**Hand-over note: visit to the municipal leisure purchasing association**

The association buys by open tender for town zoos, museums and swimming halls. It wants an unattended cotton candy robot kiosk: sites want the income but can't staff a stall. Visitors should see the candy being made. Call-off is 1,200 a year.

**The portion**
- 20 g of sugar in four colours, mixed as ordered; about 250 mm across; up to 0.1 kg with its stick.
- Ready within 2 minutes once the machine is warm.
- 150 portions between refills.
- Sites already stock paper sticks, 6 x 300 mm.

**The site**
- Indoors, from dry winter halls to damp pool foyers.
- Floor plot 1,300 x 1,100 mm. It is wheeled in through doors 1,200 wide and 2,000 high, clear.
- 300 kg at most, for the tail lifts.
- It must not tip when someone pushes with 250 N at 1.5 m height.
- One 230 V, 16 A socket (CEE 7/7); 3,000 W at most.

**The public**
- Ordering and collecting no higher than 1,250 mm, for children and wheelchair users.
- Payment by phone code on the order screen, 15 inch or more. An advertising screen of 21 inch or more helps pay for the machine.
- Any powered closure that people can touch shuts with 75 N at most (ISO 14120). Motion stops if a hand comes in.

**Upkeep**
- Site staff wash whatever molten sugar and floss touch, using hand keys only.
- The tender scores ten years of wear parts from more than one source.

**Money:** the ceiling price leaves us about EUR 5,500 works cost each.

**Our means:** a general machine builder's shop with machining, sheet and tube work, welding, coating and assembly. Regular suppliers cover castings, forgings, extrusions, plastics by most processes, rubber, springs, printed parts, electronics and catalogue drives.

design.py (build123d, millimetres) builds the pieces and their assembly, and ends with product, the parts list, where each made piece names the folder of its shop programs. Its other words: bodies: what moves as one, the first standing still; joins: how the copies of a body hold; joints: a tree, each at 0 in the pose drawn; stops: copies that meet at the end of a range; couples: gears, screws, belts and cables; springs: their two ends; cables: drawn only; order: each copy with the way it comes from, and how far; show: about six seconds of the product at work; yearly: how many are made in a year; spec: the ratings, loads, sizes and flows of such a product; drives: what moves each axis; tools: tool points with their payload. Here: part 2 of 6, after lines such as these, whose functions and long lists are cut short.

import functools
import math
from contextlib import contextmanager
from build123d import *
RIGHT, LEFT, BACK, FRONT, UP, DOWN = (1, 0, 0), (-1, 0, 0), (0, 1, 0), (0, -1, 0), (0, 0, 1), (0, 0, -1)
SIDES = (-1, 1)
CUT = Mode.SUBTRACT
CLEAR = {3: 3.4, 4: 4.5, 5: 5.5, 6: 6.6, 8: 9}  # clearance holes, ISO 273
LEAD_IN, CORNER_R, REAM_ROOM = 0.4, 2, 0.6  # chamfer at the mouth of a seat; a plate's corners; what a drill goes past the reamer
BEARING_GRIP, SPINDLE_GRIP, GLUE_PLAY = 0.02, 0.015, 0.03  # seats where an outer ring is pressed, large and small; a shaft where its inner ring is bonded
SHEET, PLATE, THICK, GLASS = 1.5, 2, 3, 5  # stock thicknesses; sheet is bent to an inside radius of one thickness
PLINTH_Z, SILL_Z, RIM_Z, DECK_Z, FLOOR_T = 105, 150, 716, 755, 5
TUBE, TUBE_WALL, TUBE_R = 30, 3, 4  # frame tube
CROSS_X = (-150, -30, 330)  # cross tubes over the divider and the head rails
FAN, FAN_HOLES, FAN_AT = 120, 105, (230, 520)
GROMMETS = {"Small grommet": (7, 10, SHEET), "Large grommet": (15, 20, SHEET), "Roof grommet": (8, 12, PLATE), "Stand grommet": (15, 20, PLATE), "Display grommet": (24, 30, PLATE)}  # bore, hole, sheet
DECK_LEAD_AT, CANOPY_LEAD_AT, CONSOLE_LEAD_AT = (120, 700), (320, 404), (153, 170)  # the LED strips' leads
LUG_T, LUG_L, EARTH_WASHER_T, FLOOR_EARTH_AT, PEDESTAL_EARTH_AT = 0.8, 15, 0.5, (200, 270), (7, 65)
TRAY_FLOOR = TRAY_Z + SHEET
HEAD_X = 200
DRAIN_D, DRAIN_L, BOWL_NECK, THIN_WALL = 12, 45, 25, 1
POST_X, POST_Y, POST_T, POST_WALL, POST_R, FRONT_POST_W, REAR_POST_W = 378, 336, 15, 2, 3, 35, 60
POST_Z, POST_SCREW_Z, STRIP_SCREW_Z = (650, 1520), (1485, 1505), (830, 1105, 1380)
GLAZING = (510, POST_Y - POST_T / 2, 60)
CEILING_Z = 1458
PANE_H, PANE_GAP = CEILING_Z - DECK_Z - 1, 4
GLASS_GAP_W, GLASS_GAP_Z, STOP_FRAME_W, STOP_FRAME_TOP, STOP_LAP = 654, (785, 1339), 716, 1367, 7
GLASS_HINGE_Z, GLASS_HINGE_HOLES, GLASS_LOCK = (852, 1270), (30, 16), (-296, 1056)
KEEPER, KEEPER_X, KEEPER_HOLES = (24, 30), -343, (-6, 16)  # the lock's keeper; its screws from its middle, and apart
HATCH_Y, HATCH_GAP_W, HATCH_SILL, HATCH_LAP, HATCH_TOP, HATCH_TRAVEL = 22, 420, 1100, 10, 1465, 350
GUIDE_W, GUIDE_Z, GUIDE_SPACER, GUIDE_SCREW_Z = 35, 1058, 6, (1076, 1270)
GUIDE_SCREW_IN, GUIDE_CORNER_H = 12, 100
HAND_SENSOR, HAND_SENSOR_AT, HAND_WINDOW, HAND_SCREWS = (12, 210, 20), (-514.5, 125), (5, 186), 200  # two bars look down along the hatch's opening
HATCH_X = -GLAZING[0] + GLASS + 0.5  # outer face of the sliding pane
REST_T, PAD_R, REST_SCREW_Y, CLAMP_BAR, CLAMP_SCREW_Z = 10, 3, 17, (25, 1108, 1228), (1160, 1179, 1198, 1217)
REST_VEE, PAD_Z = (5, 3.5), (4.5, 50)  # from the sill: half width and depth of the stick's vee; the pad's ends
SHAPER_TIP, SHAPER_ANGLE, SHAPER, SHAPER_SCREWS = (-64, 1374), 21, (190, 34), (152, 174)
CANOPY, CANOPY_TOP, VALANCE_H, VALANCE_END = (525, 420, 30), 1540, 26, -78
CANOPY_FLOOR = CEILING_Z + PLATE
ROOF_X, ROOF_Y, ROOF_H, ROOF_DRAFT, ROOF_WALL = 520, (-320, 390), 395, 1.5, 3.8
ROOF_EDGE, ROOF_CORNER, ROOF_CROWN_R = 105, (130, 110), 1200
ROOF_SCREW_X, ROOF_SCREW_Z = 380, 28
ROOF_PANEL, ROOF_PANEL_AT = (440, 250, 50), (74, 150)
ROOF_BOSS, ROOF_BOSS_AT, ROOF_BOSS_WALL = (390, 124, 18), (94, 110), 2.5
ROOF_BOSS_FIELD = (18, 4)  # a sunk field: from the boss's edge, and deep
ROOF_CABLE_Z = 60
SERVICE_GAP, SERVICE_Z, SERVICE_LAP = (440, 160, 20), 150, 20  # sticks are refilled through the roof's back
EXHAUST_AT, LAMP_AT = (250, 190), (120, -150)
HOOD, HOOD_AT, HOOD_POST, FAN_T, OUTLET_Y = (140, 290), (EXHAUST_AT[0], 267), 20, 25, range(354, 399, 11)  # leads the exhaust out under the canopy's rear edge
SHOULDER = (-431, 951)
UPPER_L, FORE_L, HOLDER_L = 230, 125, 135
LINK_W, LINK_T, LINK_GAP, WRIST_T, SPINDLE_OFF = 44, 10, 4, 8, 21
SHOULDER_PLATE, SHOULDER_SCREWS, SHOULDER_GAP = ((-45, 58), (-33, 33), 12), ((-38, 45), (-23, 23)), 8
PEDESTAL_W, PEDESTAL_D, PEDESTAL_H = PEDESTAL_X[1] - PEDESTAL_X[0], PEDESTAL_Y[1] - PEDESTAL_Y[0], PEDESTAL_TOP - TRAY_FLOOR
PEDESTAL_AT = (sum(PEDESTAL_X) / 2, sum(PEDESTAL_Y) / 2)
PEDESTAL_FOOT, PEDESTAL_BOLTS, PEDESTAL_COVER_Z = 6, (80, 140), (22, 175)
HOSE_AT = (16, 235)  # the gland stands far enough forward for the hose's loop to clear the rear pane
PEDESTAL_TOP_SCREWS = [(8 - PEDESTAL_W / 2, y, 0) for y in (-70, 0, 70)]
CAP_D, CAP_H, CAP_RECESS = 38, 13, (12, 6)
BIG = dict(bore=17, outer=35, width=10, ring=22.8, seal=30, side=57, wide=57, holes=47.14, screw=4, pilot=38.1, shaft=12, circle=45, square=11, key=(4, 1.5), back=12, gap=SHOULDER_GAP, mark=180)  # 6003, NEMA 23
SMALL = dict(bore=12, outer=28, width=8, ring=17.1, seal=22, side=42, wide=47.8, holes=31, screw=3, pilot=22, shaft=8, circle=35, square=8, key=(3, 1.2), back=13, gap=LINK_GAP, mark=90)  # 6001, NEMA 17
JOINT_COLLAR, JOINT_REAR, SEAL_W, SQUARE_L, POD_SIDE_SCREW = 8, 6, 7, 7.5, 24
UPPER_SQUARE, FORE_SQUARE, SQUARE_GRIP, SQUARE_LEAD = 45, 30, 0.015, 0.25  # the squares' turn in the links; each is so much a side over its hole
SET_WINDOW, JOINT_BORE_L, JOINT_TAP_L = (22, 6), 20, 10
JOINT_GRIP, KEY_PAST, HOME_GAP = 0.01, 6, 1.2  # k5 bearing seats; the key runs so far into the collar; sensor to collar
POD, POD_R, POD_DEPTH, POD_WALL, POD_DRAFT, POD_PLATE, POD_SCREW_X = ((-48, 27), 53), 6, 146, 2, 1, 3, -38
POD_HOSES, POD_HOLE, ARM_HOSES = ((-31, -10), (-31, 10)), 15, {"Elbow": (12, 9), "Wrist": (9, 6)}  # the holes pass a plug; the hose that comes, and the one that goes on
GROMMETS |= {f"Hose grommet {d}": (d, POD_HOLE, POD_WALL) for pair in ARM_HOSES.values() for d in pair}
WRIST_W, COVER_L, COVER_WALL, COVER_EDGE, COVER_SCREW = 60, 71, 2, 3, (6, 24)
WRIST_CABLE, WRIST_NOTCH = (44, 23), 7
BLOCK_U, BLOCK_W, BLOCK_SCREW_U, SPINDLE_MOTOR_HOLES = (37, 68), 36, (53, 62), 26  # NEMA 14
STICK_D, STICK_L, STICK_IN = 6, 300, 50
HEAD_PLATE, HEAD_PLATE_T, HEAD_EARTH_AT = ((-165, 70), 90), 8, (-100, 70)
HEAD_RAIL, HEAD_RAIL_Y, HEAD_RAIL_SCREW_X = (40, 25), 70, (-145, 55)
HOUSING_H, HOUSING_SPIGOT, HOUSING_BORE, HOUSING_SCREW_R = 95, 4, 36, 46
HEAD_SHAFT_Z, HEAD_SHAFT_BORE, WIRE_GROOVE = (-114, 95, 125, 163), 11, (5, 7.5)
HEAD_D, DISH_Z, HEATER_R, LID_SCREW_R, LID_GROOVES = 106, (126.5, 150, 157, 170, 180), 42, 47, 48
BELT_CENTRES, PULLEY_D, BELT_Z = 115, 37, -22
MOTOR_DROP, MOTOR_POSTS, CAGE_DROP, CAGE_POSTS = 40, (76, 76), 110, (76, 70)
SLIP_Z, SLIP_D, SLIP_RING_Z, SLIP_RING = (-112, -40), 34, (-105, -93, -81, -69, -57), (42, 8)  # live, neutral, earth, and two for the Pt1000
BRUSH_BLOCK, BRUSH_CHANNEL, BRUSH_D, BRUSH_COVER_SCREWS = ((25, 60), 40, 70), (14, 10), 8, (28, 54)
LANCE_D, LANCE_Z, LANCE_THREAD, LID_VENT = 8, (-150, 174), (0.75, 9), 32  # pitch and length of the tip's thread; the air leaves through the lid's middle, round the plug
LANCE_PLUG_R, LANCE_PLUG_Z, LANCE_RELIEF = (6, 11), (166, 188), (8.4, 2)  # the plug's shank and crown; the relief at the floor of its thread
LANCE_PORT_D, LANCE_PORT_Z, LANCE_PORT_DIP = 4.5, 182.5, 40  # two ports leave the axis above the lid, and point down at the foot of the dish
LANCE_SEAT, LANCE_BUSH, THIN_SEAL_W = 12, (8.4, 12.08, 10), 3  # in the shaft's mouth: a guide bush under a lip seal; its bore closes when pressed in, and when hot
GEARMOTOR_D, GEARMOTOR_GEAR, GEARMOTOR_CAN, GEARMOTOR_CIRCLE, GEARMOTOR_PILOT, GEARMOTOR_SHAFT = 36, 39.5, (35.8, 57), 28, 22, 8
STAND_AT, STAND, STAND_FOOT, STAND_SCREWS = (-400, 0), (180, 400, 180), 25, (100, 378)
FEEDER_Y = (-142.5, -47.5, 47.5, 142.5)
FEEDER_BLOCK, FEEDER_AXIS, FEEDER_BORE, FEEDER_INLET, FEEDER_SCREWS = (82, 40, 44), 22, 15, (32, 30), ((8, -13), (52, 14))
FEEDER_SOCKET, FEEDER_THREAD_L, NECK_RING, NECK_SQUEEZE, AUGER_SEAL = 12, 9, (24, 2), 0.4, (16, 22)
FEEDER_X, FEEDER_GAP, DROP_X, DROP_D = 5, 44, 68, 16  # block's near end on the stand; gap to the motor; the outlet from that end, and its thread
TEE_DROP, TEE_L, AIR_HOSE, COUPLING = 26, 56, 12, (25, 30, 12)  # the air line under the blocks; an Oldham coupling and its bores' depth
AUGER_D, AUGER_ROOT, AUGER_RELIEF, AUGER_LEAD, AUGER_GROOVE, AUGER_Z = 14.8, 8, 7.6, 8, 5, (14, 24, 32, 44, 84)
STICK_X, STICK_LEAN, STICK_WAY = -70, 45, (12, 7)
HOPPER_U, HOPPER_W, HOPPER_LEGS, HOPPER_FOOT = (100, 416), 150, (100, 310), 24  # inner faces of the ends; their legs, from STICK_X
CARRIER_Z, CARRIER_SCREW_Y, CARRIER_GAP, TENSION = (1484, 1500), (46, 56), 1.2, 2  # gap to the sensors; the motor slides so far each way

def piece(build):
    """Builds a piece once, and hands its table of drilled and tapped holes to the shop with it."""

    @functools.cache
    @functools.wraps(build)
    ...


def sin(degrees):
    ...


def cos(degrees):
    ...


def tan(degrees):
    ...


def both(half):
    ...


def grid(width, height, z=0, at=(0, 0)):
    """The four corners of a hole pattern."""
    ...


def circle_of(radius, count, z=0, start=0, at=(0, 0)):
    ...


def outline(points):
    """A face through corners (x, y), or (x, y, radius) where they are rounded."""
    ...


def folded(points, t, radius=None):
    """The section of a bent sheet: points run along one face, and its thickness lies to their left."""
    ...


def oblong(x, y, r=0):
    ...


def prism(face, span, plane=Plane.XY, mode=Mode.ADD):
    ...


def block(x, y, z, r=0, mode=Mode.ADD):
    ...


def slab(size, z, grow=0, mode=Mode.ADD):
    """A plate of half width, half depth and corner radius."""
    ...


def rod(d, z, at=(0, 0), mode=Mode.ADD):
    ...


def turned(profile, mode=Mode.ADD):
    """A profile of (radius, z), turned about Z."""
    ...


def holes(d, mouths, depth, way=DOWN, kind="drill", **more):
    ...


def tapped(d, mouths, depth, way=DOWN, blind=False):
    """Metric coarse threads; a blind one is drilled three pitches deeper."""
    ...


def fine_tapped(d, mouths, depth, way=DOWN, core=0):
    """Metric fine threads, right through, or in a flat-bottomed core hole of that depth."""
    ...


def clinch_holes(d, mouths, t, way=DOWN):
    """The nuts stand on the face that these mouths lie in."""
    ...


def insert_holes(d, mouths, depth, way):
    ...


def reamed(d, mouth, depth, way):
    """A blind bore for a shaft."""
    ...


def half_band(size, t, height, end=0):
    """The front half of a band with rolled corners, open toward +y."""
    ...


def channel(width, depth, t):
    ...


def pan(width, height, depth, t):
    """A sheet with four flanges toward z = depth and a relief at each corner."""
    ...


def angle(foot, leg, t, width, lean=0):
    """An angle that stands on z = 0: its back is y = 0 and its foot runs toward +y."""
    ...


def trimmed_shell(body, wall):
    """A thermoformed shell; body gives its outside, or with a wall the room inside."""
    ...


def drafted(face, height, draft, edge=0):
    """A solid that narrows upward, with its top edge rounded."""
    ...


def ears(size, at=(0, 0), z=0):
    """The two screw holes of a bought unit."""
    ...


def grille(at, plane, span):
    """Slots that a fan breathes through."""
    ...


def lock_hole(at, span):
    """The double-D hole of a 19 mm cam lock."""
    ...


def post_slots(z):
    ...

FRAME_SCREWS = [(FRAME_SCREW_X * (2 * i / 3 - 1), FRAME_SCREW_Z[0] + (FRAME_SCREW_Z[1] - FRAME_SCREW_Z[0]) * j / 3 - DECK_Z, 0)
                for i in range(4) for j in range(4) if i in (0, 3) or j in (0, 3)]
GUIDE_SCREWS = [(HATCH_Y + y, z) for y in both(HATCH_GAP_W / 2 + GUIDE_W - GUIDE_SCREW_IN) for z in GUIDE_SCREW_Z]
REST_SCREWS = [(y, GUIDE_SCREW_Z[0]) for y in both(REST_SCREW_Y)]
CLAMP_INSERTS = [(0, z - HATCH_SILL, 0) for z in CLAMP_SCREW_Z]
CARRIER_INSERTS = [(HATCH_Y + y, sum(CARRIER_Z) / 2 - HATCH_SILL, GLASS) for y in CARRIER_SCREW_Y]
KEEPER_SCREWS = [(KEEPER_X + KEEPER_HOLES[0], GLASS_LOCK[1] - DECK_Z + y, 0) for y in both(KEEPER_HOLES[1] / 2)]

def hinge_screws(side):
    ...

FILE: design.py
@piece
def make_front_pane():
    with BuildPart() as pane:
        block(both(POST_X - PANE_GAP), (0, PANE_H), (-GLASS, 0))
        block(both(GLASS_GAP_W / 2), [z - DECK_Z for z in GLASS_GAP_Z], (-GLASS, 0), 3, CUT)
        holes(CLEAR[4], FRAME_SCREWS, GLASS)
        holes(CLEAR[3], hinge_screws(1) + KEEPER_SCREWS, GLASS)
    return pane.part


@piece
def make_stop_frame():
    with BuildPart() as frame:
        block(both(STOP_FRAME_W / 2), (1, STOP_FRAME_TOP - DECK_Z), (-GLASS, 0), 3)
        block(both(GLASS_GAP_W / 2 - STOP_LAP), (GLASS_GAP_Z[0] + STOP_LAP - DECK_Z, GLASS_GAP_Z[1] - STOP_LAP - DECK_Z), (-GLASS, 0), 3, CUT)
        holes(CLEAR[4], FRAME_SCREWS, GLASS)
        holes(CLEAR[3], hinge_screws(1) + KEEPER_SCREWS, GLASS)
    return frame.part


@piece
def make_glass_door():
    with BuildPart() as door:
        block(both(GLASS_GAP_W / 2 - 2), (GLASS_GAP_Z[0] + 2 - DECK_Z, GLASS_GAP_Z[1] - 2 - DECK_Z), (-GLASS, 0), 3)
        holes(CLEAR[3], hinge_screws(-1), GLASS)
        lock_hole((GLASS_LOCK[0], GLASS_LOCK[1] - DECK_Z), (-GLASS, 0))
    return door.part


@piece
def make_lock_keeper():
    with BuildPart() as keeper:
        block(both(KEEPER[0] / 2), both(KEEPER[1] / 2), (0, PLATE), CORNER_R)
        holes(CLEAR[3], [(KEEPER_HOLES[0], y, 0) for y in both(KEEPER_HOLES[1] / 2)], PLATE, UP)
    return keeper.part


@piece
def make_rear_pane():
    with BuildPart() as pane:
        block(both(POST_X - PANE_GAP), (0, PANE_H), (-GLASS, 0))
    return pane.part


def corner_pane(side):
    """From a post round a left corner to the middle of the side; side is -1 in front."""
    x, y, r = GLAZING
    line = [(-x, 0), (-x, side * y), (-POST_X - PANE_GAP, side * y)]
    prism(folded(line[::-side], GLASS, r - GLASS), (0, PANE_H))


def hatch_pane(side):
    corner_pane(side)
    block((-GLAZING[0], -GLAZING[0] + GLASS), [HATCH_Y + y for y in both(HATCH_GAP_W / 2)], (HATCH_SILL - DECK_Z, PANE_H), mode=CUT)
    holes(CLEAR[4], [(-GLAZING[0], y, z - DECK_Z) for y, z in GUIDE_SCREWS + REST_SCREWS if y * side > 0], GLASS, RIGHT)


@piece
def make_corner_pane():
    with BuildPart() as pane:
        corner_pane(-1)
    return pane.part


@piece
def make_front_hatch_pane():
    with BuildPart() as pane:
        hatch_pane(-1)
    return pane.part


@piece
def make_rear_hatch_pane():
    with BuildPart() as pane:
        hatch_pane(1)
    return pane.part


# The hatch and its guides: x is the product's y, y is up from the sill, z points into the chamber


def guide(lap, t):
    half, top = HATCH_GAP_W / 2, CEILING_Z - 1 - HATCH_SILL
    block([HATCH_Y + x for x in both(half + GUIDE_W)], (GUIDE_Z - HATCH_SILL, top), (0, t), 4)
    block([HATCH_Y + x for x in both(half + lap + 0.5 * bool(lap))], (-lap, top), (0, t), mode=CUT)
    holes(CLEAR[4], [(y, z - HATCH_SILL, t) for y, z in GUIDE_SCREWS + REST_SCREWS], t)


@piece
def make_guide_spacer():
    with BuildPart() as spacer:
        guide(HATCH_LAP, GUIDE_SPACER)
    return spacer.part


@piece
def make_guide_cover():
    with BuildPart() as cover:
        guide(0, GLASS)
    return cover.part


@piece
def make_guide_corner():
    """Stiffens a lower corner of the guide; its screw is at the origin."""
    with BuildPart() as corner:
        block((-GUIDE_SCREW_IN, GUIDE_W - GUIDE_SCREW_IN), (GUIDE_Z - GUIDE_SCREW_Z[0], GUIDE_Z - GUIDE_SCREW_Z[0] + GUIDE_CORNER_H), both(GLASS / 2), 4)
        holes(CLEAR[4], [(0, 0, GLASS / 2)], GLASS)
    return corner.part


@piece
def make_hatch():
    with BuildPart() as hatch:
        block([HATCH_Y + x for x in both(HATCH_GAP_W / 2 + HATCH_LAP)], (-HATCH_LAP, HATCH_TOP - HATCH_SILL), (0, GLASS), 3)
        block((HATCH_Y, HATCH_Y + CARRIER_SCREW_Y[1] + 12), (0, CARRIER_Z[1] - HATCH_SILL), (0, GLASS), 3)  # tongue for the belt
        block(both(5), (-2 * HATCH_LAP, 9), (0, GLASS), 4, CUT)  # way for the stick
        insert_holes(3, CLAMP_INSERTS, GLASS, UP)
        insert_holes(3, CARRIER_INSERTS, GLASS, DOWN)
    return hatch.part


@piece
def make_stick_rest():
    """Its vee holds the stick just clear of the sill."""
    half, top = REST_VEE
    with BuildPart() as rest:
        prism(outline([(-32, -36, 4), (32, -36, 4), (32, top, 4), (half, top), (0, 0, 1), (-half, top), (-32, top, 4)]), (-REST_T, 0))
        holes(CLEAR[4], [(y, z - HATCH_SILL, 0) for y, z in REST_SCREWS], REST_T)
    return rest.part


@piece
def make_clamp_bar():
    with BuildPart() as bar:
        block(both(CLAMP_BAR[0] / 2), (CLAMP_BAR[1] - HATCH_SILL, CLAMP_BAR[2] - HATCH_SILL), (-THICK, 0), 2)
        holes(CLEAR[3], CLAMP_INSERTS, THICK)
    return bar.part


@piece
def make_clamp_pad():
    """Presses the stick into the rest when the hatch shuts, so that the arm can draw the holder off it."""
    with BuildPart() as pad:
        block(both(CLAMP_BAR[0] / 2), PAD_Z, (-THICK - REST_T, -THICK), PAD_R)
    return pad.part


@piece
def make_shaper():
    with BuildPart() as blade:
        block((0, SHAPER[0]), both(SHAPER[1] / 2), both(GLASS / 2), 10)
        holes(CLEAR[4], [(x, 0, GLASS / 2) for x in SHAPER_SCREWS], GLASS)
    return blade.part


SHAPER_HOLES = [(SHAPER_TIP[0] + s * cos(SHAPER_ANGLE), SHAPER_TIP[1] + s * sin(SHAPER_ANGLE)) for s in SHAPER_SCREWS]
SHAPER_BRACKET_X = round(sum(x for x, _ in SHAPER_HOLES) / 2)


@piece
def make_shaper_bracket():
    """Hangs from the ceiling, z = 0."""
    with BuildPart() as bracket:
        prism(folded([(28, 0), (0, 0), (0, -40)], PLATE), both(25), Plane.YZ)
        holes(CLEAR[4], [(x, 17, 0) for x in both(15)], PLATE)
        tapped(4, [(x - SHAPER_BRACKET_X, 0, z - CEILING_Z) for x, z in SHAPER_HOLES], PLATE, BACK)  # the blade comes off with a hex key alone
    return bracket.part


# ---------------------------------------------------------------- canopy and roof

LAMP, HUMIDITY, HUMIDITY_AT = (200, 60, 14), (50, 30, 16), (-60, 230)
HOPPER_SCREWS = [(x + 15, y, 0) for x in HOPPER_LEGS for y in both(HOPPER_W / 2 - 20)]
HOPPER_NUTS = [(STICK_X + x, y, 0) for x, y, _ in HOPPER_SCREWS]
CEILING_NUTS = ears(LAMP, LAMP_AT, PLATE) + ears(HUMIDITY, HUMIDITY_AT, PLATE) + [(SHAPER_BRACKET_X + x, GLASS / 2 + 17, PLATE) for x in both(15)]
HAND_SENSORS = [(HAND_SENSOR_AT[0], y, 0) for y in both(HAND_SENSOR_AT[1])]
HAND_SENSOR_SCREWS = [(x, y + dy, 0) for x, y, _ in HAND_SENSORS for dy in both(HAND_SCREWS / 2)]
HOOD_H, HOOD_SCREWS = FAN_T + HOOD_POST + SHEET, grid(FAN_HOLES, FAN_HOLES, at=(0, EXHAUST_AT[1] - HOOD_AT[1]))
FAN_LEAD_Y = EXHAUST_AT[1] - 40


@piece
def make_canopy_floor():
    with BuildPart() as floor:
        slab(CANOPY, (0, PLATE))
        post_slots((0, PLATE))
        block((HATCH_X - 1, HATCH_X + GLASS + 1), [HATCH_Y + y for y in both(HATCH_GAP_W / 2 + HATCH_LAP + 1)], (0, PLATE), 1, CUT)
        block((HATCH_X - 15, HATCH_X), both(CLAMP_BAR[0] / 2 + 2), (0, PLATE), 1, CUT)
        grille(EXHAUST_AT, Plane.XY, (0, PLATE))
        holes(CLEAR[4], grid(FAN_HOLES, FAN_HOLES, PLATE, EXHAUST_AT), PLATE)
        for y in OUTLET_Y:
            block([HOOD_AT[0] + x for x in both(HOOD[0] / 2 - 8)], (y - 4, y + 4), (0, PLATE), 4, CUT)
        for x, y, _ in HAND_SENSORS:
            block([x + v for v in both(HAND_WINDOW[0] / 2)], [y + v for v in both(HAND_WINDOW[1] / 2)], (0, PLATE), 2, CUT)
        holes(CLEAR[3], HAND_SENSOR_SCREWS, PLATE, UP)
        block([STICK_X - PLATE / 2 + x for x in both(STICK_WAY[0] / 2)], both(STICK_WAY[1] / 2), (0, PLATE), 2, CUT)
        holes(12, [(*LAMP_AT, PLATE), (*HUMIDITY_AT, PLATE)], PLATE)  # leads
        clinch_holes(4, CEILING_NUTS, PLATE)
        clinch_holes(4, HOPPER_NUTS, PLATE, UP)
    return floor.part


@piece
def make_exhaust_hood():
    """Keeps the chamber's damp air away from the sticks; its top is z = 0."""
    lead = FAN_LEAD_Y - HOOD_AT[1]
    with BuildPart() as hood:
        pan(*HOOD, -HOOD_H, SHEET)
        block((-HOOD[0] / 2, SHEET - HOOD[0] / 2), (lead - 3, lead + 3), (-HOOD_H, 16 - HOOD_H), mode=CUT)  # the fan's lead
        holes(CLEAR[4], HOOD_SCREWS, SHEET)
    return hood.part


@piece
def make_canopy_band():
    with BuildPart() as band:
        half_band(CANOPY, SHEET, CANOPY_TOP - PLATE - CANOPY_FLOOR)
    return band.part


@piece
def make_valance():
    with BuildPart() as band:
        half_band([v - 5 for v in CANOPY], SHEET, VALANCE_H, VALANCE_END)
    return band.part


@piece
def make_canopy_top():
    with BuildPart() as top:
        slab(CANOPY, (-PLATE, 0))
        block(both(ROOF_X - 8), (ROOF_Y[0] + 35, ROOF_Y[1] - 35), (-PLATE, 0), 70, CUT)
        holes(GROMMETS["Roof grommet"][1], [(*CANOPY_LEAD_AT, 0)], PLATE)
    return top.part


@piece
def make_post_bracket():
    with BuildPart() as bracket:
        angle(30, POST_Z[1] - CANOPY_FLOOR, THICK, 34)
        holes(CLEAR[5], [(0, 0, z - CANOPY_FLOOR) for z in POST_SCREW_Z], THICK, BACK)
    return bracket.part


ROOF_NUT_WAY = Vector(0, cos(ROOF_DRAFT), -sin(ROOF_DRAFT))
ROOF_NUT = Vector(0, tan(ROOF_DRAFT), 1) * (ROOF_SCREW_Z - ROOF_WALL * sin(ROOF_DRAFT)) + ROOF_NUT_WAY * PLATE


@piece
def make_roof_bracket():
    with BuildPart() as bracket:
        angle(26, ROOF_SCREW_Z + 12, PLATE, 40, ROOF_DRAFT)
        clinch_holes(4, [ROOF_NUT], PLATE, -ROOF_NUT_WAY)
    return bracket.part


def roof_body(wall):
    """An arch from front to back, with rounded ends; with a wall, the room inside it."""
    lean, middle = tan(ROOF_DRAFT), sum(ROOF_Y) / 2
    front, rear, half = ROOF_Y[0] + wall, ROOF_Y[1] - wall, ROOF_X - wall
    with BuildPart(mode=Mode.PRIVATE) as body:
        with BuildSketch(Plane.YZ) as arch:
            Polygon((front, 0), (rear, 0), (rear - ROOF_H * lean, ROOF_H + 1), (front + ROOF_H * lean, ROOF_H + 1), align=None)
            with Locations((middle, ROOF_H - ROOF_CROWN_R)):
                Circle(ROOF_CROWN_R - wall, mode=Mode.INTERSECT)
            eaves = arch.vertices().filter_by(lambda v: v.Y > 1).sort_by(Axis.X)
            fillet(eaves[0], ROOF_CORNER[0] - wall)
            fillet(arch.vertices().filter_by(lambda v: v.Y > 1).sort_by(Axis.X)[-1], ROOF_CORNER[1] - wall)
        extrude(amount=ROOF_X + 10, both=True)
        prism(outline([(-half, 0), (half, 0), (half - 2 * ROOF_H * lean, 2 * ROOF_H), (2 * ROOF_H * lean - half, 2 * ROOF_H)]), both(ROOF_X), Plane.XZ, Mode.INTERSECT)
        ends = body.faces().sort_by(Axis.X)
        fillet([e for e in ends[0].edges() + ends[-1].edges() if e.center().Z > 1], ROOF_EDGE - wall)
    return body.part


def roof_wall(side, xs, z):
    """Points on the front (-1) or rear wall, and the way out."""
    return [(x, ROOF_Y[side > 0] - side * z * tan(ROOF_DRAFT), z) for x in xs], Vector(0, side * cos(ROOF_DRAFT), sin(ROOF_DRAFT))


SERVICE_PLACE = Plane(roof_wall(1, [0], SERVICE_Z)[0][0], LEFT, roof_wall(1, [], 0)[1]).location
SERVICE_SCREWS = grid(SERVICE_GAP[0] + SERVICE_LAP, SERVICE_GAP[1] - 20)


def service_gap():
    """Routed from behind, while the roof lies on its front."""
    return Plane(SERVICE_PLACE.position, LEFT, BACK) * oblong(both(SERVICE_GAP[0] / 2), both(SERVICE_GAP[1] / 2), SERVICE_GAP[2])


@piece
def make_roof():
    with BuildPart() as roof:
        trimmed_shell(roof_body, ROOF_WALL)
        for side in SIDES:
            mouths, way = roof_wall(side, both(ROOF_SCREW_X), ROOF_SCREW_Z)
            holes(CLEAR[4], mouths, ROOF_WALL + 1, -way)
        mouths, way = roof_wall(-1, [0], ROOF_CABLE_Z)
        holes(24, mouths, ROOF_WALL + 1, -way)  # the display's cables
        extrude(service_gap(), amount=12, both=True, mode=CUT)
        insert_holes(4, [(SERVICE_PLACE * Pos(p)).position for p in SERVICE_SCREWS], ROOF_WALL + 1, -Plane(SERVICE_PLACE).z_dir)
    return roof.part


@piece
def make_service_cover():
    """Its slots air the loft."""
    with BuildPart() as cover:
        with BuildSketch():
            RectangleRounded(*[side + 2 * SERVICE_LAP for side in SERVICE_GAP[:2]], SERVICE_GAP[2])
            with GridLocations(100, 18, 4, 6):
                SlotOverall(84, 6, mode=CUT)
        extrude(amount=SHEET)
        holes(CLEAR[4], SERVICE_SCREWS, SHEET, UP)
    return cover.part


@piece
def make_roof_panel():
    with BuildPart() as panel:  # a panel of its own, as the roof must leave its tool
        block(both(ROOF_PANEL[0] / 2), both(ROOF_PANEL[1] / 2), (0, PLATE), ROOF_PANEL[2])
    return panel.part


def roof_boss_body(wall):
    """A raised frame round a sunk field; with a wall, the room inside it."""
    (w, h, t), (rim, deep), grow = ROOF_BOSS, ROOF_BOSS_FIELD, wall / cos(30)
    with BuildPart(mode=Mode.PRIVATE) as body:
        add(drafted(oblong(both(w / 2 - wall), both(h / 2 - wall), 28 - wall), t - wall, 10, 8 - wall))
        field = oblong(both(w / 2 - rim + grow), both(h / 2 - rim + grow), 14 + grow)
        add(Pos(0, 0, t + 1) * Rot(180, 0, 0) * drafted(field, deep + 1 + wall, 30, 2 + wall), mode=CUT)
        fillet(body.faces().filter_by(Plane.XY).sort_by(Axis.Z)[-1].inner_wires()[0].edges(), 4 - wall)
    return body.part


@piece
def make_roof_boss():
    with BuildPart() as boss:
        trimmed_shell(roof_boss_body, ROOF_BOSS_WALL)
    return boss.part


# ---------------------------------------------------------------- arm: z toward the front, x along the link

PEDESTAL_COVER_X = -PEDESTAL_W / 2 + 5
SHOULDER_BOLTS = [(x, y, 0) for x in SHOULDER_SCREWS[0] for y in SHOULDER_SCREWS[1]]
SHOULDER_NUTS = [(SHOULDER[0] - PEDESTAL_AT[0] + u, THICK - PEDESTAL_D / 2, SHOULDER[1] - TRAY_FLOOR + v) for u, v, _ in SHOULDER_BOLTS]
POD_NUT = (POD_SCREW_X, 0, -POD_PLATE)


@piece
def make_pedestal():
    x, y, axis = PEDESTAL_W / 2, PEDESTAL_D / 2, (SHOULDER[0] - PEDESTAL_AT[0], SHOULDER[1] - TRAY_FLOOR)
    window = BIG["side"] / 2 + 1
    with BuildPart() as wall:
        prism(folded([(-x, -y), (x, -y), (x, y), (-x, y)], THICK), (0, PEDESTAL_H - THICK))
        block([axis[0] + v for v in both(window)], (-y, -y + THICK), (axis[1] - window, PEDESTAL_H), mode=CUT)
        clinch_holes(5, SHOULDER_NUTS, THICK, FRONT)
        for side in SIDES:
            tapped(3, [(PEDESTAL_COVER_X, side * y, z) for z in PEDESTAL_COVER_Z], THICK, (0, -side, 0))
        holes(20.2, [(x, *HOSE_AT)], THICK, LEFT)  # M20 hose fitting
    return wall.part


@piece
def make_pedestal_top():
    x, y = PEDESTAL_W / 2, PEDESTAL_D / 2
    with BuildPart() as top:
        prism(outline([(-x, -y), (x, -y, 2 * THICK), (x, y, 2 * THICK), (-x, y)]), (-THICK, 0))
        tapped(3, PEDESTAL_TOP_SCREWS, THICK)
    return top.part


@piece
def make_pedestal_foot():
    with BuildPart() as foot:
        block((-PEDESTAL_W / 2, PEDESTAL_W / 2 - THICK), both(PEDESTAL_D / 2 - THICK), (0, PEDESTAL_FOOT), THICK + 1)
        tapped(6, grid(*PEDESTAL_BOLTS), PEDESTAL_FOOT, UP)
        tapped(4, [(*PEDESTAL_EARTH_AT, 0)], PEDESTAL_FOOT, UP)
        holes(40, [(0, 0, 0)], PEDESTAL_FOOT, UP)
    return foot.part


@piece
def make_pedestal_cover():
    x, y, top = -PEDESTAL_W / 2, PEDESTAL_D / 2 + SHEET, PEDESTAL_H + SHEET
    with BuildPart() as cover:
        prism(folded([(x + 9, y), (x - 2 * SHEET, y), (x - 2 * SHEET, -y), (x + 9, -y)], SHEET), (0, top - 2 * SHEET - 1))
        prism(folded([(x + 16, top), (x - 2 * SHEET, top), (x - 2 * SHEET, top - 20)], SHEET), both(PEDESTAL_D / 2 - THICK - 1), Plane.XZ)
        holes(CLEAR[3], [(u, v, top) for u, v, _ in PEDESTAL_TOP_SCREWS], SHEET)
        for side in SIDES:
            holes(CLEAR[3], [(PEDESTAL_COVER_X, side * y, z) for z in PEDESTAL_COVER_Z], SHEET, (0, -side, 0), "jig")
    return cover.part


def housing_length(joint):
    return 2 * joint["width"] + JOINT_COLLAR + JOINT_REAR


def housing_screws(joint, x=0, z=0):
    return [(x + joint["circle"] / 2 * cos(a), joint["circle"] / 2 * sin(a), z) for a in (60, 120, 240, 300)]


def counterbored(screw, mouths, through, deep):
    """For cap screws, sunk this deep."""
    holes(CLEAR[screw], mouths, through)
    holes({3: 6, 4: 7.5, 5: 9}[screw], mouths, deep, kind="counterbore")


def joint_seat(joint, x, t):
    """In a link's far end: the seal's seat and the housing's screws."""
    holes(joint["seal"], [(x, 0, 0)], SEAL_W, kind="seat")
    holes(joint["seal"] - 3, [(x, 0, -SEAL_W)], t - SEAL_W, kind="pocket")
    counterbored(joint["screw"], housing_screws(joint, x), t, joint["screw"] + 0.5)


def square_of(joint, turn=0):
    return Rot(0, 0, turn) * oblong(both(joint["square"] / 2), both(joint["square"] / 2))


def square_drive(joint, t, turn=0):
    """The broached square in a link's root."""
    holes(joint["square"] + 0.2, [(0, 0, 0)], t)
    prism(square_of(joint, turn), (-t, 0), mode=CUT)


def link_outline(length):
    return oblong((-LINK_W / 2, length + LINK_W / 2), both(LINK_W / 2), LINK_W / 2)


def wrist_outline():
    half = WRIST_W / 2
    return outline([(-half, -half, half), (COVER_L, -half, CORNER_R), (COVER_L, half, CORNER_R), (-half, half, half)])


def link(length, root, turn=0):
    prism(link_outline(length), (-LINK_T, 0))
    square_drive(root, LINK_T, turn)
    joint_seat(SMALL, length, LINK_T)
    holes(CLEAR[4], [(length + POD_SCREW_X, 0, 0)], LINK_T)


@piece
def make_shoulder_plate():
    x, y, t = SHOULDER_PLATE
    with BuildPart() as plate:
        block(x, y, (-t, 0), CORNER_R)
        joint_seat(BIG, 0, t)
        counterbored(5, SHOULDER_BOLTS, t, 5.5)
    return plate.part


@piece
def make_upper_link():
    with BuildPart() as part:
        link(UPPER_L, BIG, UPPER_SQUARE)
    return part.part


@piece
def make_forearm():
    with BuildPart() as part:
        link(FORE_L, SMALL, FORE_SQUARE)
    return part.part

@piece
def make_wrist_plate():
    with BuildPart() as plate:
        prism(wrist_outline(), (-WRIST_T, 0))
        square_drive(SMALL, WRIST_T)
        holes(CLEAR[4], [(u, 0, 0) for u in BLOCK_SCREW_U], WRIST_T)
        block([WRIST_CABLE[0] + u for u in both(WRIST_NOTCH / 2)], (WRIST_CABLE[1] - WRIST_NOTCH / 2, WRIST_W), (-WRIST_T, 0), WRIST_NOTCH / 2, CUT)  # the spindle's lead is laid in from the side
        tapped(3, [(COVER_SCREW[0], v, 0) for v in both(COVER_SCREW[1])], WRIST_T)
    return plate.part


def collar_z(joint):
    """The middle of the shaft's collar, from the housing's front."""
    return -joint["width"] - JOINT_COLLAR / 2


def joint_housing(joint):
    length, x, y = housing_length(joint), joint["side"] / 2, joint["wide"] / 2
    block(both(x), both(y), (-length, 0))
    holes(joint["outer"], [(0, 0, 0)], length - JOINT_REAR, kind="seat")
    holes(joint["outer"] - 6, [(0, 0, JOINT_REAR - length)], JOINT_REAR, kind="seat" if joint["pilot"] < joint["outer"] else "pocket")
    counterbored(joint["screw"], grid(joint["holes"], joint["holes"]), length, 6)
    tapped(joint["screw"], housing_screws(joint), 2 * joint["screw"] + 2, blind=True)
    fine_tapped(5, [(-x, 0, collar_z(joint))], x - joint["outer"] / 2 + 0.5, RIGHT)  # home sensor
    prism(oblong(both(SET_WINDOW[0] / 2), [collar_z(joint) + z for z in both(SET_WINDOW[1] / 2)], SET_WINDOW[1] / 2), (joint["outer"] / 2 - 7, x), Plane.YZ, CUT)  # way to the set screw


@piece
def make_shoulder_housing():
    with BuildPart() as housing:
        joint_housing(BIG)
        holes(BIG["pilot"], [(0, 0, -housing_length(BIG))], 2.5, UP, "seat")
    return housing.part


@piece
def make_joint_housing():
    with BuildPart() as housing:
        joint_housing(SMALL)
        for side in SIDES:
            tapped(3, [(0, side * SMALL["wide"] / 2, -POD_SIDE_SCREW)], 6.5, (0, -side, 0), blind=True)
    return housing.part


def shaft_profile(joint):
    """From the gearhead's end: bearing seat, collar, bearing seat and seal land, and the end that is milled square."""
    r, collar, w = (joint["bore"] + JOINT_GRIP) / 2, joint["ring"] // 2, joint["width"]
    end = 2 * w + JOINT_COLLAR + joint["back"] + joint["gap"] + SQUARE_L
    return [(r - 0.5, 0), (r, 0.5), (r, w), (collar, w), (collar, w + JOINT_COLLAR), (r, w + JOINT_COLLAR), (r, end - 0.5), (r - 0.5, end)]


def solid_of(profile, bore=0):
    """Closes an outer profile toward the axis, or toward a bore."""
    return [(bore / 2, profile[0][1]), *profile, (bore / 2, profile[-1][1])]


def key_slot(joint):
    """Open toward the gearhead: its width, its end, and how near the axis it is cut."""
    return joint["key"][0], joint["width"] + KEY_PAST + 0.5, joint["shaft"] / 2 - 1


def home_flat(joint):
    """The home mark's distance from the axis."""
    return joint["bore"] / 2 + 0.1


def joint_shaft(joint):
    """The gearhead's DIN 6885 key drives it through a slot in its wall; the set screw opposite takes up the play. A flat on its collar is the home mark."""
    profile, half = shaft_profile(joint), joint["square"] / 2 + SQUARE_GRIP
    end, collar, (width, slot_end, floor) = profile[-1][1], joint["ring"] // 2, key_slot(joint)
    turned(solid_of(profile))
    prism(oblong(both(20), both(20)) - oblong(both(half), both(half)), (end - SQUARE_L, end), mode=CUT)
    rod(joint["bore"], (end - SQUARE_LEAD, end), mode=CUT)
    add(Pos(0, 0, end - SQUARE_LEAD) * drafted(oblong(both(half), both(half)), SQUARE_LEAD, 45))
    prism(Rot(0, 0, joint["mark"]) * oblong((home_flat(joint), 20), both(20)), (0, end), mode=CUT)
    reamed(joint["shaft"], (0, 0, 0), JOINT_BORE_L, UP)
    prism(oblong(both(width / 2), (-width, slot_end), width / 2), (-collar - 1, -floor), Plane.YZ, CUT)
    tapped(4, [(0, 0, end)], JOINT_TAP_L, blind=True)
    tapped(4, [(collar, 0, joint["width"] + JOINT_COLLAR / 2)], collar - 3, LEFT)


@piece
def make_shoulder_shaft():
    with BuildPart() as shaft:
        joint_shaft(BIG)
    return shaft.part


@piece
def make_joint_shaft():
    with BuildPart() as shaft:
        joint_shaft(SMALL)
    return shaft.part


CAP_PROFILE = [(CAP_D / 2 - 0.5, 0), (CAP_D / 2, 0.5), (CAP_D / 2, CAP_H - 3), (CAP_D / 2 - 3, CAP_H)]


@piece
def make_cap():
    """Its screw draws the link onto the shaft's square and clamps it against the shoulder."""
    with BuildPart() as cap:
        turned(solid_of(CAP_PROFILE))
        holes(CLEAR[4], [(0, 0, CAP_H)], CAP_H)
        holes(CAP_RECESS[0], [(0, 0, CAP_H)], CAP_RECESS[1], kind="counterbore")
    return cap.part


@piece
def make_pod_plate():
    with BuildPart() as plate:
        block(POD[0], both(POD[1] / 2), (-POD_PLATE, 0), POD_R)
        holes(SMALL["outer"] - 4, [(0, 0, 0)], POD_PLATE)  # holds the front bearing's outer ring
        holes(CLEAR[3], housing_screws(SMALL), POD_PLATE)
        clinch_holes(4, [POD_NUT], POD_PLATE, UP)
    return plate.part


def pod_body(wall):
    return drafted(oblong((POD[0][0] + wall, POD[0][1] - wall), both(POD[1] / 2 - wall), POD_R - wall), POD_DEPTH - wall, POD_DRAFT, 4 - wall)


POD_SIDE = POD[1] / 2 - POD_SIDE_SCREW * tan(POD_DRAFT)


def pod_shell():
    with BuildPart(mode=Mode.PRIVATE) as shell:
        add(pod_body(0))
        add(pod_body(POD_WALL), mode=CUT)
        for at in POD_HOSES:
            rod(POD_HOLE, (POD_DEPTH - POD_WALL, POD_DEPTH), at, CUT)
    return shell.part


@piece
def make_pod_cover():
    """Its mouth is z = 0; it is fitted turned over."""
    with BuildPart() as cover:
        add(pod_shell())
        for side in SIDES:
            holes(CLEAR[3], [(0, side * POD_SIDE, POD_SIDE_SCREW)], POD_WALL + 0.5, (0, -side, 0))
    return cover.part


def spindle_cover_body(wall):
    """Half a capsule on a drafted skirt, cut off square in front."""
    foot = WRIST_W / 2 - wall
    r = foot - SPINDLE_OFF * tan(1)
    top = SPINDLE_OFF + r
    with BuildPart(mode=Mode.PRIVATE) as body:
        with BuildSketch(Plane.YZ):
            with BuildLine():
                Polyline((0, top), (0, 0), (foot, 0), (r, SPINDLE_OFF))
                RadiusArc((r, SPINDLE_OFF), (0, top), -r)
            make_face()
        revolve(axis=Axis.Z, revolution_arc=180)
        extrude(body.faces().sort_by(Axis.X)[-1], amount=COVER_L)
        prism(outline([(COVER_L - wall, 0), (COVER_L + 1, 0), (COVER_L + 1, 2 * top), (COVER_L - wall - 2 * top * tan(1), 2 * top)]), both(WRIST_W), Plane.XZ, CUT)
        fillet([e for e in body.faces().sort_by(Axis.X)[-1].edges() if e.center().Z > 1], COVER_EDGE - wall)
    return body.part


def cover_wells():
    """The two wells in which the cover's screws sit."""
    return [Solid.make_cone(3.2, 3.2 + 50 * tan(1), 50, Plane((COVER_SCREW[0], v, COVER_WALL))) for v in both(COVER_SCREW[1])]


def cover_bosses():
    """The wells' walls, joined to the cover's side."""
    return [Pos(COVER_SCREW[0], 0, 50) * Rot(0, 180, a) * drafted(oblong(both(5.6), (COVER_SCREW[1] - 5.6, WRIST_W), 5.6), 51, 1) for a in (0, 180)]


def cover_room():
    """The room inside the cover, with its corners rounded."""
    with BuildPart(mode=Mode.PRIVATE) as room:
        add(spindle_cover_body(COVER_WALL))
        add(cover_bosses(), mode=CUT)
        fillet([e for e in room.edges(Select.NEW) if e.center().Z > 0.1], 0.8)
    return room.part


def holder_slot():
    r = 11
    return Solid.extrude(Plane.YZ.offset(COVER_L - 4) * outline([(-r - 0.6, 0), (r + 0.6, 0), (r, SPINDLE_OFF + r, r - 1), (-r, SPINDLE_OFF + r, r - 1)]), (5, 0, 0))


@piece
def make_spindle_cover():
    with BuildPart() as cover:
        add(spindle_cover_body(0))
        add(cover_room(), mode=CUT)
        add([*cover_wells(), holder_slot()], mode=CUT)
        for v in both(COVER_SCREW[1]):
            rod(CLEAR[3], (0, COVER_WALL), (COVER_SCREW[0], v), CUT)
    return cover.part


# The spindle: z along the stick, from the wrist's axis; x toward the front

SPINDLE_BEARING, SPINDLE_BEARING_U, SPINDLE_SET_U = (8, 16, 5, 10.6), (50, 63), (45, 77)  # 688
SPINDLE_R = (SPINDLE_BEARING[0] - GLUE_PLAY) / 2
SPINDLE_PROFILE = [(6.5, 40.5), (7, 41), (7, 49), (5, 49), (5, 50), (SPINDLE_R, 50), (SPINDLE_R, HOLDER_L - STICK_IN - 0.5), (3.5, HOLDER_L - STICK_IN)]
HOLDER_PROFILE = [(5, BLOCK_U[1]), (5, 69), (9.5, 69), (10, 69.5), (10, 120), (13, 120), (13.5, 120.5), (13.5, HOLDER_L - 1), (12.5, HOLDER_L)]
MOUTH_D, MOUTH_L, GRIP_RING, GRIP_L = 16, 9, (5.5, 1.8), 4.2
SPINDLE_BORE_L, HOLDER_BORE_L, GRIP_BORE, HOLDER_SLOT = 19, HOLDER_L - STICK_IN - BLOCK_U[1] + 2, 9.1, (5, (90, 116))  # the rings are squeezed 14%: a stick goes in with 10 N
MOUTH_PROFILE = [(MOUTH_D / 2 - 0.5, 0), (MOUTH_D / 2 - 0.03, 1), (MOUTH_D / 2 - 0.03, MOUTH_L)]
MOUTH_CONE = [(7, MOUTH_L), (3.25, 2.5)]


@piece
def make_spindle_block():
    half, (rear, front) = BLOCK_W / 2, BLOCK_U
    with BuildPart() as part:
        block((-SPINDLE_OFF, half), both(half), BLOCK_U)
        holes(SPINDLE_BEARING[1] - SPINDLE_GRIP, [(0, 0, front)], SPINDLE_BEARING[2], kind="seat")
        holes(13, [(0, 0, front)], front - SPINDLE_BEARING_U[0])
        holes(22, [(0, 0, rear)], SPINDLE_BEARING_U[0] - rear, UP, "seat")  # the motor's pilot
        holes(SPINDLE_BEARING[1] - SPINDLE_GRIP, [(0, 0, SPINDLE_BEARING_U[0])], SPINDLE_BEARING[2], UP, "seat")
        counterbored(3, grid(SPINDLE_MOTOR_HOLES, SPINDLE_MOTOR_HOLES, front), front - rear, 5)
        tapped(4, [(-SPINDLE_OFF, 0, u) for u in BLOCK_SCREW_U], 9, RIGHT, blind=True)
        holes(6, [(half, 0, SPINDLE_SET_U[0])], half - 10, LEFT)
    return part.part


@piece
def make_spindle():
    with BuildPart() as shaft:
        turned(solid_of(SPINDLE_PROFILE))
        reamed(5, (0, 0, SPINDLE_PROFILE[0][1]), SPINDLE_BORE_L, UP)
        tapped(3, [(7, 0, SPINDLE_SET_U[0])], 5.5, LEFT)
    return shaft.part


@piece
def make_holder():
    with BuildPart() as holder:
        turned(solid_of(HOLDER_PROFILE))
        holes(STICK_D + 0.5, [(0, 0, HOLDER_L)], HOLDER_L - BLOCK_U[1])
        reamed(SPINDLE_BEARING[0], (0, 0, BLOCK_U[1]), HOLDER_BORE_L, UP)
        holes(GRIP_BORE, [(0, 0, HOLDER_L)], MOUTH_L + GRIP_L, kind="counterbore")
        holes(MOUTH_D, [(0, 0, HOLDER_L)], MOUTH_L, kind="seat")
        tapped(4, [(10, 0, SPINDLE_SET_U[1])], 7.5, LEFT)
        tapped(3, [(HOLDER_PROFILE[-2][0], 0, HOLDER_L - MOUTH_L / 2)], 6, LEFT)  # holds the mouth, which comes out for new rings
        prism(oblong(both(HOLDER_SLOT[0] / 2), HOLDER_SLOT[1], HOLDER_SLOT[0] / 2), (0, 11), Plane.YZ, CUT)  # slot that sugar is cleaned out by
    return holder.part


@piece
def make_mouth():
    with BuildPart() as mouth:
        turned([(MOUTH_CONE[1][0], 0), *MOUTH_PROFILE, *MOUTH_CONE])
    return mouth.part


# ---------------------------------------------------------------- head unit

HEAD_BEARING, HEAD_COLLAR = (20, 42, 12, 27), 25  # 6004
MOTOR_POST_AT, CAGE_POST_AT = grid(*MOTOR_POSTS, at=(-BELT_CENTRES, 0)), grid(*CAGE_POSTS)
HEAD_RAIL_X = (CROSS_X[1] - HEAD_X, CROSS_X[2] - HEAD_X)
CAGE_Z = -HEAD_PLATE_T - CAGE_DROP
BRUSH_BLOCK_SCREWS = [(sum(BRUSH_BLOCK[0]) / 2 - 4, y, 0) for y in both(13)]
HOUSING_PROFILE = [(24.5, -HOUSING_SPIGOT), (25, 0.5 - HOUSING_SPIGOT), (25, 0), (53, 0), (53, 8), (40, 8), (40, HOUSING_H - 1), (39, HOUSING_H)]
HEAD_SHAFT_R, HEAD_COLLAR_R = (HEAD_BEARING[0] - GLUE_PLAY) / 2, (HEAD_COLLAR - GLUE_PLAY) / 2
HEAD_SHAFT_PROFILE = [(9.5, HEAD_SHAFT_Z[0]), (HEAD_SHAFT_R, HEAD_SHAFT_Z[0] + 0.5), (HEAD_SHAFT_R, HEAD_SHAFT_Z[1]), (HEAD_COLLAR_R, HEAD_SHAFT_Z[1]), (HEAD_COLLAR_R, HEAD_SHAFT_Z[2]), (10, HEAD_SHAFT_Z[2]), (10, HEAD_SHAFT_Z[3] - 0.7), (9.3, HEAD_SHAFT_Z[3])]
THREAD_RELIEF, KEY_Z = (18.6, 154, 156), (127, 147)
GROOVE_Z, KEYWAY_W, KEYWAY_TO = (HEAD_SHAFT_Z[0] - WIRE_GROOVE[0], DISH_Z[1] - 2), 5.06, 12.8  # the groove runs out at the shaft's foot
DISH_PROFILE = [(17.5, DISH_Z[0]), (18, DISH_Z[0] + 0.5), (18, DISH_Z[1]), (HEAD_D / 2, DISH_Z[1]), (HEAD_D / 2, DISH_Z[3])]
DISH_HOLLOW = [(41, DISH_Z[3]), (20, DISH_Z[2])]
LID_PROFILE = [(HEAD_D / 2, DISH_Z[3]), (HEAD_D / 2, DISH_Z[4] - 1.5), (HEAD_D / 2 - 1.5, DISH_Z[4])]
LID_HOLLOW, LID_GROOVE = [(41, DISH_Z[3]), (20, DISH_Z[4] - 3)], (1.5, 0.4)
SLEEVE_PROFILE = [(SLIP_D / 2 - 0.5, SLIP_Z[0]), (SLIP_D / 2 - GLUE_PLAY, SLIP_Z[0] + 1), (SLIP_D / 2 - GLUE_PLAY, SLIP_Z[1])]
SLEEVE_SET_Z, PULLEY_Z, HEAD_SPACER = -46, (-40, -31.5, -12.5), (21, 25)
SLINGER_PROFILE = [(32, HOUSING_H + 2), (32, HOUSING_H + 3.5), (17, HOUSING_H + 8)]
LANCE_SEAT_L, HEATER_TERMINALS = LANCE_BUSH[2] + THIN_SEAL_W, (22, 20, 8)  # the heater's terminal block: inner radius, width, height
LANCE_BORE, LANCE_TIP = LANCE_D - 2 * THIN_WALL, [(LANCE_D / 2, LANCE_Z[1] - 0.5), (LANCE_D / 2 - 0.5, LANCE_Z[1])]
LANCE_MOUTH_R = sum(LANCE_PLUG_R) / 2
LANCE_MOUTH_Z = LANCE_PORT_Z - LANCE_MOUTH_R * tan(LANCE_PORT_DIP)  # the ports open in the middle of a cone that is square to them
LANCE_PLUG_PROFILE = [(LANCE_PLUG_R[0], LANCE_PLUG_Z[0]), *[(r, LANCE_MOUTH_Z + (r - LANCE_MOUTH_R) / tan(LANCE_PORT_DIP)) for r in LANCE_PLUG_R],
                      (LANCE_PLUG_R[1], LANCE_PLUG_Z[1] - 2), (LANCE_PLUG_R[1] - 2, LANCE_PLUG_Z[1])]
LANCE_PLUG_ROOF = [(LANCE_BORE / 2, LANCE_PORT_Z + 1), (0, LANCE_PORT_Z + 1 + LANCE_BORE / 2 / tan(59))]  # the drill's point
LANCE_RELIEF_Z = (LANCE_Z[1] - LANCE_RELIEF[1], LANCE_Z[1])
LANCE_BUSH_PROFILE = [(LANCE_BUSH[1] / 2 - 0.5, 0), (LANCE_BUSH[1] / 2, 1), (LANCE_BUSH[1] / 2, LANCE_BUSH[2])]


@piece
def make_head_rail():
    with BuildPart() as rail:
        prism(channel(HEAD_RAIL[0], -HEAD_RAIL[1], PLATE), (HEAD_RAIL_X[0] - TUBE / 2, HEAD_RAIL_X[1] + TUBE / 2), Plane.YZ)
        holes(CLEAR[5], [(x, 0, 0) for x in HEAD_RAIL_X + HEAD_RAIL_SCREW_X], PLATE)
    return rail.part


@piece
def make_head_plate():
    with BuildPart() as plate:
        block(HEAD_PLATE[0], both(HEAD_PLATE[1]), (-HEAD_PLATE_T, 0), 8)
        holes(50.3, [(0, 0, 0)], HEAD_PLATE_T)
        tapped(5, circle_of(HOUSING_SCREW_R, 4) + MOTOR_POST_AT + CAGE_POST_AT + [(x, y, 0) for x in HEAD_RAIL_SCREW_X for y in both(HEAD_RAIL_Y)], HEAD_PLATE_T)
        tapped(4, [(*HEAD_EARTH_AT, 0)], HEAD_PLATE_T)
    return plate.part


@piece
def make_head_housing():
    with BuildPart() as housing:
        turned(solid_of(HOUSING_PROFILE, HOUSING_BORE))
        holes(HEAD_BEARING[1] - BEARING_GRIP, [(0, 0, -HOUSING_SPIGOT)], HEAD_BEARING[2], UP, "seat")
        holes(HEAD_BEARING[1] - BEARING_GRIP, [(0, 0, HOUSING_H)], HEAD_BEARING[2], kind="seat")
        holes(CLEAR[5], circle_of(HOUSING_SCREW_R, 4, 8), 8)
    return housing.part


@piece
def make_head_shaft():
    """The lance rises through its bore. The heater's leads lie in its groove, potted in silicone; the dish's key lies opposite."""
    with BuildPart() as shaft:
        turned(solid_of(HEAD_SHAFT_PROFILE, HEAD_SHAFT_BORE))
        turned([(THREAD_RELIEF[0] / 2, THREAD_RELIEF[1]), (11, THREAD_RELIEF[1]), (11, THREAD_RELIEF[2]), (THREAD_RELIEF[0] / 2, THREAD_RELIEF[2])], CUT)
        prism(oblong(both(WIRE_GROOVE[0] / 2), GROOVE_Z, WIRE_GROOVE[0] / 2), (WIRE_GROOVE[1], 13), Plane.YZ, CUT)
        prism(oblong(both(WIRE_GROOVE[0] / 2), KEY_Z, WIRE_GROOVE[0] / 2), (-13, -WIRE_GROOVE[1]), Plane.YZ, CUT)
        holes(LANCE_SEAT, [(0, 0, HEAD_SHAFT_Z[3])], LANCE_SEAT_L, kind="seat")
    return shaft.part


@piece
def make_slinger():
    """Throws drips and sugar off, over the upper bearing."""
    with BuildPart() as slinger:
        turned(solid_of(SLINGER_PROFILE, HEAD_COLLAR))
    return slinger.part


@piece
def make_lance_bush():
    with BuildPart() as bush:
        turned(solid_of(LANCE_BUSH_PROFILE, LANCE_BUSH[0]))
    return bush.part


@piece
def make_head_spacer():
    with BuildPart() as spacer:
        rod(HEAD_SPACER[1], (PULLEY_Z[2], -HOUSING_SPIGOT))
        rod(HEAD_SPACER[0], (PULLEY_Z[2], -HOUSING_SPIGOT), mode=CUT)
    return spacer.part


@piece
def make_lift_fan():
    with BuildPart() as fan:
        rod(44, (0, SHEET))
        for k in range(6):
            turn = Rot(0, 0, 60 * k)
            prism(turn * oblong((15, 55), (-12, -3)), (0, SHEET))
            prism(folded([(-12, 0), (0, 0), (15 * cos(40), 15 * sin(40))], SHEET), (27, 55), Plane(turn * Plane.YZ.location))
        holes(20.2, [(0, 0, SHEET)], SHEET)
        block((0, 14), both(WIRE_GROOVE[0] / 2), (0, SHEET), 1, CUT)  # passes the leads' ends
    return fan.part


@piece
def make_dish():
    with BuildPart() as dish:
        turned([(10, DISH_Z[0]), *DISH_PROFILE, *DISH_HOLLOW, (10, DISH_Z[2])])
        block((0, KEYWAY_TO), both(KEYWAY_W / 2), (DISH_Z[0], DISH_Z[2]), mode=CUT)  # DIN 6885 keyway 5 D10
        block((-HEAD_D / 4, 0), both(WIRE_GROOVE[0] / 2), (DISH_Z[0], GROOVE_Z[1]), mode=CUT)  # the dish slips on over the heater's leads
        tapped(3, circle_of(LID_SCREW_R, 3, DISH_Z[3]), 8, blind=True)
        tapped(3, circle_of(HEATER_R, 3, DISH_Z[1], 60), 8, UP, blind=True)
    return dish.part


@piece
def make_lid():
    """Molten sugar leaves through the grooves in its rim."""
    with BuildPart() as lid:
        turned([(LID_VENT / 2, LID_HOLLOW[1][1]), *LID_HOLLOW[::-1], *LID_PROFILE, (LID_VENT / 2, DISH_Z[4])])
        with BuildSketch(Plane.XY.offset(DISH_Z[3])):
            with PolarLocations(46, LID_GROOVES, 180 / LID_GROOVES):
                Rectangle(18, LID_GROOVE[0])
        extrude(amount=LID_GROOVE[1], mode=CUT)
        holes(CLEAR[3], circle_of(LID_SCREW_R, 3, DISH_Z[4]), DISH_Z[4] - DISH_Z[3])
    return lid.part


@piece
def make_slip_sleeve():
    with BuildPart() as sleeve:
        turned(solid_of(SLEEVE_PROFILE, 20))
        holes(3, [(SLIP_D / 2, 0, z) for z in SLIP_RING_Z], SLIP_D / 2 - 9, LEFT)
        tapped(3, [(-SLIP_D / 2, 0, SLEEVE_SET_Z)], SLIP_D / 2 - 9, RIGHT)
    return sleeve.part


@piece
def make_slip_ring():
    with BuildPart() as ring:
        rod(SLIP_RING[0], both(SLIP_RING[1] / 2))
        rod(SLIP_D, both(SLIP_RING[1] / 2), mode=CUT)
    return ring.part


@piece
def make_motor_plate():
    with BuildPart() as plate:
        block(both(46), both(46), (-THICK, 0), 5)
        holes(41, [(0, 0, 0)], THICK)
        holes(CLEAR[4], grid(BIG["holes"], BIG["holes"]), THICK)  # NEMA 23
        for x, y, _ in grid(*MOTOR_POSTS):  # slots that tension the belt
            prism(oblong((x - 4.5, x + 4.5), (y - 2.75, y + 2.75), 2.75), (-THICK, 0), mode=CUT)
    return plate.part


@piece
def make_cage_plate():
    with BuildPart() as plate:
        block((-46, 48), both(43), (-PLATE, 0), 5)
        holes(LANCE_D + 0.1, [(0, 0, 0)], PLATE)
        holes(CLEAR[5], CAGE_POST_AT, PLATE)
        holes(CLEAR[4], BRUSH_BLOCK_SCREWS, PLATE)
    return plate.part


@piece
def make_lance():
    """Open from end to end, and cooled by the air that runs through it."""
    with BuildPart() as lance:
        turned(solid_of([(LANCE_D / 2, LANCE_Z[0]), *LANCE_TIP], LANCE_BORE))
    return lance.part


@piece
def make_lance_plug():
    """A non-stick nozzle that sheathes the lance's tip and seats on its end. Its bore ends at the ports, so no sugar stays in it; it unscrews by hand for washing."""
    with BuildPart() as plug:
        turned(solid_of(LANCE_PLUG_PROFILE))
        turned([(0, LANCE_Z[1]), (LANCE_BORE / 2, LANCE_Z[1]), *LANCE_PLUG_ROOF], CUT)
        holes(LANCE_D, [(0, 0, LANCE_PLUG_Z[0])], LANCE_Z[1] - LANCE_PLUG_Z[0], UP, "thread", pitch=LANCE_THREAD[0])
        rod(LANCE_RELIEF[0], LANCE_RELIEF_Z, mode=CUT)
        for side in SIDES:
            holes(LANCE_PORT_D, [(side * LANCE_MOUTH_R, 0, LANCE_MOUTH_Z)], (LANCE_MOUTH_R - 1) / cos(LANCE_PORT_DIP), (-side * cos(LANCE_PORT_DIP), 0, sin(LANCE_PORT_DIP)))
    return plug.part


BRUSH_COVER_AT = grid(*BRUSH_COVER_SCREWS, at=(0, BRUSH_BLOCK[2] / 2))


@piece
def make_brush_block():
    (near, far), w, h = BRUSH_BLOCK
    floor = far - BRUSH_CHANNEL[1]
    with BuildPart() as part:
        block((near, far), both(w / 2), (0, h))
        block((floor, far), both(BRUSH_CHANNEL[0] / 2), (0, h), mode=CUT)  # way for the leads
        holes(BRUSH_D, [(floor, 0, z - CAGE_Z) for z in SLIP_RING_Z], floor - near, LEFT, "ream")
        tapped(3, [(far, y, z) for y, z, _ in BRUSH_COVER_AT], 8, LEFT, blind=True)
        tapped(4, BRUSH_BLOCK_SCREWS, 10, UP, blind=True)
    return part.part


@piece
def make_brush_cover():
    with BuildPart() as cover:
        block(both(BRUSH_BLOCK[1] / 2), (0, BRUSH_BLOCK[2]), (0, SHEET), 3)
        holes(CLEAR[3], BRUSH_COVER_AT, SHEET, UP)
    return cover.part


# ---------------------------------------------------------------- sugar, water and stick feeders

RAIL_X = FEEDER_X + FEEDER_GAP
COUPLING_START, DRUM_BORE_L = 6, 18  # from the motor rail; for the motor's shaft
AUGER_START = COUPLING_START + COUPLING[1] - COUPLING[2]
AUGER_PROFILE = [(GEARMOTOR_SHAFT / 2 - 0.5, 0), (GEARMOTOR_SHAFT / 2, 0.5), (GEARMOTOR_SHAFT / 2, AUGER_Z[0]), (AUGER_SEAL[0] / 2, AUGER_Z[0]), (AUGER_SEAL[0] / 2, AUGER_Z[1] - 0.6),
                 (AUGER_D / 2, AUGER_Z[1]), (AUGER_D / 2, AUGER_Z[4] - 4), (AUGER_RELIEF / 2, AUGER_Z[4])]  # stub, seal land, journal, and the flight, which runs out in a cone
TEE_AT, STAND_LEG = [(FEEDER_X - DROP_X, y, 0) for y in FEEDER_Y], STAND[1] / 2 - STAND_FOOT
FEEDER_BOLTS = [(FEEDER_X - x, at - y, 0) for at in FEEDER_Y for x, y in FEEDER_SCREWS]


def gearmotor_holes(plane, t):
    holes(GEARMOTOR_PILOT + 0.2, [plane.origin], t, -plane.z_dir)
    holes(CLEAR[3], [plane.from_local_coords(p) for p in circle_of(GEARMOTOR_CIRCLE / 2, 4, start=45)], t, -plane.z_dir, "jig")
